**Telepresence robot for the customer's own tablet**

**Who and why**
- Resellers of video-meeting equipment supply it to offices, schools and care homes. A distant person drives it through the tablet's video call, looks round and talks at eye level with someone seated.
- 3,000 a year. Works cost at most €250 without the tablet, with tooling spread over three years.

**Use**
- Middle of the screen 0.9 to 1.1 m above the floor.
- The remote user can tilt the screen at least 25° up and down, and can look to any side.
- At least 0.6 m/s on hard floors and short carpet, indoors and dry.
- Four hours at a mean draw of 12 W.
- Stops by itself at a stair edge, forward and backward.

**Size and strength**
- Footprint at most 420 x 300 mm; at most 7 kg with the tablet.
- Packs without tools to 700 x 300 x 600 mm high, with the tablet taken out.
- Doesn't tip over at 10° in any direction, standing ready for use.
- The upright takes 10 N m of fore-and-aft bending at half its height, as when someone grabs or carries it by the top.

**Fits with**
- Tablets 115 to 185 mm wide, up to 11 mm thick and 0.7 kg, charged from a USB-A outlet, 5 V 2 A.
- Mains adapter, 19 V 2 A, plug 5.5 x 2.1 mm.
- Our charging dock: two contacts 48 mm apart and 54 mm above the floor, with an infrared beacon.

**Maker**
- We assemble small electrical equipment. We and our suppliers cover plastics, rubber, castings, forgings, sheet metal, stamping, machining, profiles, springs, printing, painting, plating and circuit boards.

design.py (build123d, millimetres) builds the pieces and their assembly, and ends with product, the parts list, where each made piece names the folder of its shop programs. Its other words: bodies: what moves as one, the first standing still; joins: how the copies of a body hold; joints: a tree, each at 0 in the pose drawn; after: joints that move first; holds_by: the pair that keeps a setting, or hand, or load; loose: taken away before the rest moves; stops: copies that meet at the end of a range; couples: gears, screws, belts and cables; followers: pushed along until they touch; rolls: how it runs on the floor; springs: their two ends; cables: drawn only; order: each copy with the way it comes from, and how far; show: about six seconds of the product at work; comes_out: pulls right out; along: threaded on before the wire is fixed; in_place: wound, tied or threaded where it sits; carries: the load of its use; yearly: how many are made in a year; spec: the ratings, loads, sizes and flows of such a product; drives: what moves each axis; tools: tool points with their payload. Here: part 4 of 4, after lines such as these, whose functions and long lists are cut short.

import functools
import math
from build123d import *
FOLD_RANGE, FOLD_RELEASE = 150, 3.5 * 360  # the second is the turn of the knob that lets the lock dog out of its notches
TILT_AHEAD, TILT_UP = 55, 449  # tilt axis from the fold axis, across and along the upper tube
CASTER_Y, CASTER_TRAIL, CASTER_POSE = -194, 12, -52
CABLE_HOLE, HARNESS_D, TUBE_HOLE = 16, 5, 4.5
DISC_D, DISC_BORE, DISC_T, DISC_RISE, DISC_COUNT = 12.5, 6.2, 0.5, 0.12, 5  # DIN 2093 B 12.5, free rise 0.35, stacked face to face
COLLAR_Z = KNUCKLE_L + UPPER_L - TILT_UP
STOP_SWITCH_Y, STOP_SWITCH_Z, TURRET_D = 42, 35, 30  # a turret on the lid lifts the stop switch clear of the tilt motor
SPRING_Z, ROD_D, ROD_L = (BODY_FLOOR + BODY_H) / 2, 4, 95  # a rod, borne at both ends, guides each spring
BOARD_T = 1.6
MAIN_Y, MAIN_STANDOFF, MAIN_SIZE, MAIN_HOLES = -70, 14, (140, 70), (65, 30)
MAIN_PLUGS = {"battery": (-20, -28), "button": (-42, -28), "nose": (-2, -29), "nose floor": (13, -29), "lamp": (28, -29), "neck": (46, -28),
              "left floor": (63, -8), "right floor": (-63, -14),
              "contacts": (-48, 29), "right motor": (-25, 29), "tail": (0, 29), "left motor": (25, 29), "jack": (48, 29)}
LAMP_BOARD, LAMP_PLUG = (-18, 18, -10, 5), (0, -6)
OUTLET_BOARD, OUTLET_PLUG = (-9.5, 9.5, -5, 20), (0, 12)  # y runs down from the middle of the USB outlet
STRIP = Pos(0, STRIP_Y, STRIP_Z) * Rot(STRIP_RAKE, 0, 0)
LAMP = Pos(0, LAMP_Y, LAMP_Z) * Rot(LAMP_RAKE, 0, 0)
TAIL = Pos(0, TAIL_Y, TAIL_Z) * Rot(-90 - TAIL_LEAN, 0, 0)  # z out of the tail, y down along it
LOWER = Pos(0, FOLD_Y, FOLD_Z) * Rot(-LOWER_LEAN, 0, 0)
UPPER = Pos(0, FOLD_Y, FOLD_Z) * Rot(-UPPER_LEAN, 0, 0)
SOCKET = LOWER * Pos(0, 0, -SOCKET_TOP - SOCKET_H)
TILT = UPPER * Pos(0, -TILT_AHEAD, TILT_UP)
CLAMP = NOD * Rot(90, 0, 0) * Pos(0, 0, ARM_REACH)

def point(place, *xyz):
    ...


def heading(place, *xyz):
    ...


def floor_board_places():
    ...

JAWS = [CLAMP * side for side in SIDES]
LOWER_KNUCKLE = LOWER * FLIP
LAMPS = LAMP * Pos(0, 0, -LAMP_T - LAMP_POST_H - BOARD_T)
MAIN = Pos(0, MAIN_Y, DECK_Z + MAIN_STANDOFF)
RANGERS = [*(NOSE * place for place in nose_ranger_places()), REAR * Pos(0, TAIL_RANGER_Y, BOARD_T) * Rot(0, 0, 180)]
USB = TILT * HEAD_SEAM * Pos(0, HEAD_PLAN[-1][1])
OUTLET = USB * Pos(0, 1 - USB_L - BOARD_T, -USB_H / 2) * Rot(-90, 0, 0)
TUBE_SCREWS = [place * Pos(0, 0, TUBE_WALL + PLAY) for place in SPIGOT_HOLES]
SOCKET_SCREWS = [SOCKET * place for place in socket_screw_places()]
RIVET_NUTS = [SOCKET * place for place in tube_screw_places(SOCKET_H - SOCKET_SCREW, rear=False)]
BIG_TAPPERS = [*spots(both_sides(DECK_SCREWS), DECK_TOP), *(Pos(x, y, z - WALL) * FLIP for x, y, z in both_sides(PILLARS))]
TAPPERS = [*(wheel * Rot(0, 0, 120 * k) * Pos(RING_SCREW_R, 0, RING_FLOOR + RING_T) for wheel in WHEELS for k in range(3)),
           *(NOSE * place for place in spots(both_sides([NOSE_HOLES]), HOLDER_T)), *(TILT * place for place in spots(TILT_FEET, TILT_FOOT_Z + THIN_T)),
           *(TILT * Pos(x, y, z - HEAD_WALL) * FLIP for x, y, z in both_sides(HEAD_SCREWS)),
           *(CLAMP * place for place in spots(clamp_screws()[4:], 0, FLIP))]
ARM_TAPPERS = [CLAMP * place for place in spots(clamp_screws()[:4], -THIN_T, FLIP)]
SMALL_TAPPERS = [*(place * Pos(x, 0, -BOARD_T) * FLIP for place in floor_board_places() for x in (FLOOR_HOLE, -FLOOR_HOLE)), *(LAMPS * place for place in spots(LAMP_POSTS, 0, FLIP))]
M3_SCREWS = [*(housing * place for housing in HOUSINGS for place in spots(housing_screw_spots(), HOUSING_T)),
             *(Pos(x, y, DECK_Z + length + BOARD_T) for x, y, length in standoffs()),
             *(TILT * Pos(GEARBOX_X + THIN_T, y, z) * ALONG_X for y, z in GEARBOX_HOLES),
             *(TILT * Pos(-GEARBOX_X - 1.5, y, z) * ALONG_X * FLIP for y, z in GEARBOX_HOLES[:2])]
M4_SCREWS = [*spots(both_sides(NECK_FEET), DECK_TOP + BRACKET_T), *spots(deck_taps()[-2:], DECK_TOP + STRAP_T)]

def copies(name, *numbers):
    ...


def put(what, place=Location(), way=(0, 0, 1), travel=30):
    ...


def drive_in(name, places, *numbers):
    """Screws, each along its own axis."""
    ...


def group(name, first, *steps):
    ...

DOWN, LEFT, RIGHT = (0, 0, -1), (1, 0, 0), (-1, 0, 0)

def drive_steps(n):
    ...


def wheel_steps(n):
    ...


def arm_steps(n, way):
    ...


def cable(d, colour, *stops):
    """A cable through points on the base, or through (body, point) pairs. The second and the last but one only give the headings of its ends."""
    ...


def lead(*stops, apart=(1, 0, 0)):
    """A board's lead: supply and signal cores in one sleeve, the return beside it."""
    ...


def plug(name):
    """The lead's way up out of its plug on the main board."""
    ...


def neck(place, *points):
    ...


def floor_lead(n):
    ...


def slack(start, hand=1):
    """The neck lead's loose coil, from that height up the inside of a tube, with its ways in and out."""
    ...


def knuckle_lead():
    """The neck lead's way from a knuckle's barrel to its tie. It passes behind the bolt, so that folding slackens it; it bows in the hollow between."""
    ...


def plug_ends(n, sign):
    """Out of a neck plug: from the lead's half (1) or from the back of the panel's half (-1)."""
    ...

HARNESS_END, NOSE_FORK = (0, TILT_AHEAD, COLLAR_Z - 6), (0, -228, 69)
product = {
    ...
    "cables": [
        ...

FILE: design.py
        *(core for n, side, name in ((1, 1, "left floor"), (2, -1, "right floor"))
          for core in lead(*floor_lead(n), (side * 87, -97, 39), (side * 84.5, -92, 51), (side * 87, -89, 70), (side * 72, MAIN_Y + MAIN_PLUGS[name][1], 81), *plug(name)[::-1], apart=(0, 1, 0))),
        *lead(*(point(LAMPS, 0, LAMP_PLUG[1] - y, -1.6) for y in (2.5, 6)), (7, -249, 95), (24, -246, 91), (48, -238, 86), (60, -215, 88), (58, -170, 96), (38, -120, 104), *plug("lamp")[::-1]),
        cable(HARNESS_D, "black", *(point(MAIN, *MAIN_PLUGS["neck"], BOARD_T + z) for z in (16, 20)), (46, -111, 95), (46, -146, 92), (44, -184, 64), (31, -209, 50), (15, -220, 54),
              point(SOCKET, 2, 0, -15), point(SOCKET, 0, 0, 4), *plug_ends(0, -1)[::-1]),
        cable(HARNESS_D, "black", *plug_ends(0, 1), *(point(LOWER, *p) for p in (*slack(-345), (-12, -1, -124))), *(point(LOWER_KNUCKLE, *p) for p in knuckle_lead()[::-1]), point(LOWER, 0, 6.8, 1.5),
              *neck(UPPER, *knuckle_lead(), *slack(124, -1)), *plug_ends(1, 1)[::-1]),
        cable(HARNESS_D, "black", *plug_ends(1, -1), *neck(TILT, (0, TILT_AHEAD, COLLAR_Z - 10), HARNESS_END)),
        cable(2.5, "red", *neck(TILT, HARNESS_END, (-1, 56, -46), (-9, 59, -35), (-15, 67, -20), (-13, 75, -1), (-5, 66, 8), (-5, 63, 8.5))),
        cable(2.5, "grey", *neck(TILT, HARNESS_END, (-2, 54, -46), (-11, 42, -24), (-13.5, 26, -12), (-14, 12, -1), (-14, 8.5, 0))),
        cable(1.8, "grey", *neck(TILT, HARNESS_END, (1, 55, -46), (10, 50, -30), (17, 47, -8), (16, 45, 8), (10, STOP_SWITCH_Y, STOP_SWITCH_Z - 18), (7, STOP_SWITCH_Y, STOP_SWITCH_Z - 18))),
        cable(3.5, "black", *neck(TILT, HARNESS_END, (0, 56, -46)), *neck(OUTLET, *((OUTLET_PLUG[0], OUTLET_PLUG[1] + y, -3) for y in (14, 9)))),
    ],
    "order": [
        {"put": ["Tray-1"]}, put(["Nose window-1", "Tail window-1"]), put(copies("Floor board", 1, 2, 3), travel=80),
        *(put(f"Floor board-{n}", floor_board_places()[n - 1], DOWN, 20) for n in (4, 5)), *drive_in("Small tapping screw", SMALL_TAPPERS, *range(1, 11)),
        group("rangers", "Ranger holder-1", *(put(f"Ranger-{n}", RANGERS[n - 1]) for n in (1, 2, 3, 4))), put("@rangers"), *drive_in("Tapping screw", TAPPERS, 7, 8),
        group("chassis", "Chassis-1", put([*copies("Short standoff", 1, 2, 3, 4), *copies("Long standoff", 1, 2)], way=DOWN), *drive_steps(1), *drive_steps(2),
              put(["Caster stem-1", "Caster fork-1", "Caster wheel-1"], way=DOWN), put("Caster nut-1"),
              group("neck foot", "Neck bracket-1", put("Grommet-1", SOCKET), group("socket", "Neck socket-1", put("Panel plug-1", SOCKET, DOWN, 55)), put("@socket", SOCKET),
                    put(copies("Socket washer", 1, 2, 3, 4), SOCKET), put(copies("Socket bolt", 1, 2, 3, 4), SOCKET), put(copies("Socket nut", 1, 2, 3, 4), SOCKET, DOWN)),
              put("@neck foot", travel=50), *drive_in("Chassis screw", M4_SCREWS, 1, 2, 3, 4)),
        put("Charge jack-1", TAIL), put("Jack nut-1", TAIL, DOWN, 15), put(copies("Charge contact", 1, 2), TAIL), put(copies("Contact nut", 1, 2), TAIL, DOWN, 15),
        put(copies("Ring terminal", 1, 2), TAIL, DOWN, 15), put(copies("Contact nut", 3, 4), TAIL, DOWN, 15),
        put("@chassis", travel=130), *drive_in("Large tapping screw", BIG_TAPPERS, *range(1, 7)),
        put(["Main board-1", "Tail board-1"], travel=70), *drive_in("Pan screw", M3_SCREWS, *range(5, 11)), put("Ranger-5"),
        *({"put": [name], "path": [[0, 0, lift], [0, 24, 0], [0, 0, 110]]} for name, lift in (("Battery pad-1", 30), ("Battery-1", 26), ("Battery strap-1", 16))),
        *drive_in("Chassis screw", M4_SCREWS, 5, 6),
        group("shell", "Shell-1", put(["Top panel-1", "Switch plate-1"]), put("Power button-1", STRIP), put("Button nut-1", STRIP, DOWN),
              group("lamps", "Lamp panel-1", put("Lamp board-1", LAMP, DOWN), *drive_in("Small tapping screw", SMALL_TAPPERS, 11, 12)), put("@lamps", LAMP)),
        put("@shell", travel=130), *drive_in("Large tapping screw", BIG_TAPPERS, *range(7, 11)), *wheel_steps(1), *wheel_steps(2),
        # The neck is built on the bench. Its lead goes through the open halves of the hinge, and gets its two plugs before the tubes go on.
        group("hinge", "Lower knuckle-1", put(copies("Tube nut", 1, 2, 3, 4), LOWER_KNUCKLE), put("Lock ring-1", way=RIGHT), put("Hinge sleeve-1", way=RIGHT), put("Fibre ring-1", way=RIGHT),
              put("Head washer-1", way=LEFT), put("Pivot bolt-1", way=LEFT, travel=80), put("Hinge cap-1", way=LEFT), put("Bolt sleeve-1", way=RIGHT, travel=70),
              group("upper half", "Upper knuckle-1", put(copies("Tube nut", 5, 6, 7, 8), UPPER), put("Lock ring-2", way=LEFT)), put("@upper half", way=RIGHT, travel=75),
              put("Pivot washer-1", way=RIGHT), *(put(name, way=RIGHT) for name in (*copies("Disc spring", *range(1, DISC_COUNT + 1)), *copies("Bolt nut", 1, 2))),  # the first nut sets the drag, the second locks it
              {"put": copies("Cable tie", 1, 2), "in_place": "threaded"}, put("Lock spring-1", way=RIGHT), put("Lock dog-1", way=RIGHT, travel=50),
              group("knob", "Knob insert-1", put("Lock knob-1", way=RIGHT)), put("@knob", way=RIGHT)),
        group("neck", "Lower tube-1", *drive_in("Rivet nut", RIVET_NUTS, 1, 2, 3), put("@hinge", LOWER, travel=50), *drive_in("Tube screw", TUBE_SCREWS, 1, 2, 3, 4),
              put("Upper tube-1", UPPER, travel=50), *drive_in("Tube screw", TUBE_SCREWS, 5, 6, 7, 8)),
        # Its lead is drawn out of the tube to plug into the closed base, and later into the closed head; both come off again the same way.
        put("Lead plug-1", SOCKET, travel=55), put("@neck", LOWER, travel=60), *drive_in("Socket screw", SOCKET_SCREWS, 1, 2, 3),
        group("head", "Head base-1", put(copies("Tube nut", 9, 10, 11, 12), TILT, travel=80), put("Panel plug-2", TILT, travel=100),
              group("outlet", "USB outlet-1", put("Outlet board-1", OUTLET, DOWN)), put("@outlet", USB),
              group("tilt drive", ["Tilt motor-1", "Tilt shaft-1"], put("Tilt bracket-1", way=LEFT), put(["Potentiometer-1", "Potentiometer rotor-1"], way=RIGHT),
                    *drive_in("Pan screw", M3_SCREWS, *range(11, 17)), *arm_steps(1, LEFT), *arm_steps(2, RIGHT),
                    group("clamp", "Clamp body-1", put("Pinion-1", CLAMP), put(copies("Side jaw", 1, 2), CLAMP),
                          *(step for n in (1, 2) for step in (put(f"Jaw spring-{n}", CLAMP), put(f"Spring rod-{n}", JAWS[n - 1], RIGHT, ROD_L + 5))), put("Lower jaw-1", CLAMP),
                          {"put": ["Clamp cover-1"], "path": [heading(CLAMP, 0, 0, 10), heading(CLAMP, 0, 130, 0)]},
                          *drive_in("Tapping screw", TAPPERS, 15, 16, 17, 18), put("Back pad-1", CLAMP), put([*copies("Side pad", 1, 2), *copies("Foot pad", 1, 2)], CLAMP, (0, 1, 0), 60)),
                    put("@clamp", CLAMP), *drive_in("Long tapping screw", ARM_TAPPERS, 1, 2, 3, 4), put("Tilt bush-1", way=LEFT), put("Tilt bush-2", way=RIGHT)),
              put("@tilt drive", TILT, travel=50), *drive_in("Tapping screw", TAPPERS, 9, 10), group("lid", "Head lid-1", put("Stop switch-1", TILT), put("Button nut-2", TILT, DOWN)), put("@lid", TILT, travel=50), *drive_in("Tapping screw", TAPPERS, 11, 12, 13, 14),
              put("Lead plug-2", TILT, DOWN)),
        put("@head", TILT, travel=50), *drive_in("Tube screw", TUBE_SCREWS, 9, 10, 11, 12), put(["Tablet-1", "Tablet screen-1"], CLAMP, (0, 1, 0), 130),
    ],
    "show": [{"move": {"roll": 40, "caster swivel": -CASTER_POSE}, "seconds": 0.3}, {"move": {"roll": 400, "tilt": -30}, "seconds": 1.2}, {"move": {"tilt": 18}, "seconds": 1.4},
             {"move": {"tilt": 0, "roll": 0, "caster swivel": 180 - CASTER_POSE}, "seconds": 1.2},
             {"move": {"fold lock": FOLD_RELEASE}, "seconds": 0.5}, {"move": {"fold": 30}, "seconds": 0.7}, {"move": {"fold": 0}, "seconds": 0.7},
             {"move": {"fold lock": 0, "left jaw": 10}, "seconds": 0.5}, {"move": {"left jaw": 0}, "seconds": 0.3}],
    "carries": [{"on": ["Lower jaw-1"], "newtons": 7}],
    "spec": {"size": [372, 270, None], "grams": 6000, "volts": 11.1, "watts": 12, "run_hours": 4,
             "loads": [{"joint": "fold", "newton_metres": 10}]},
}
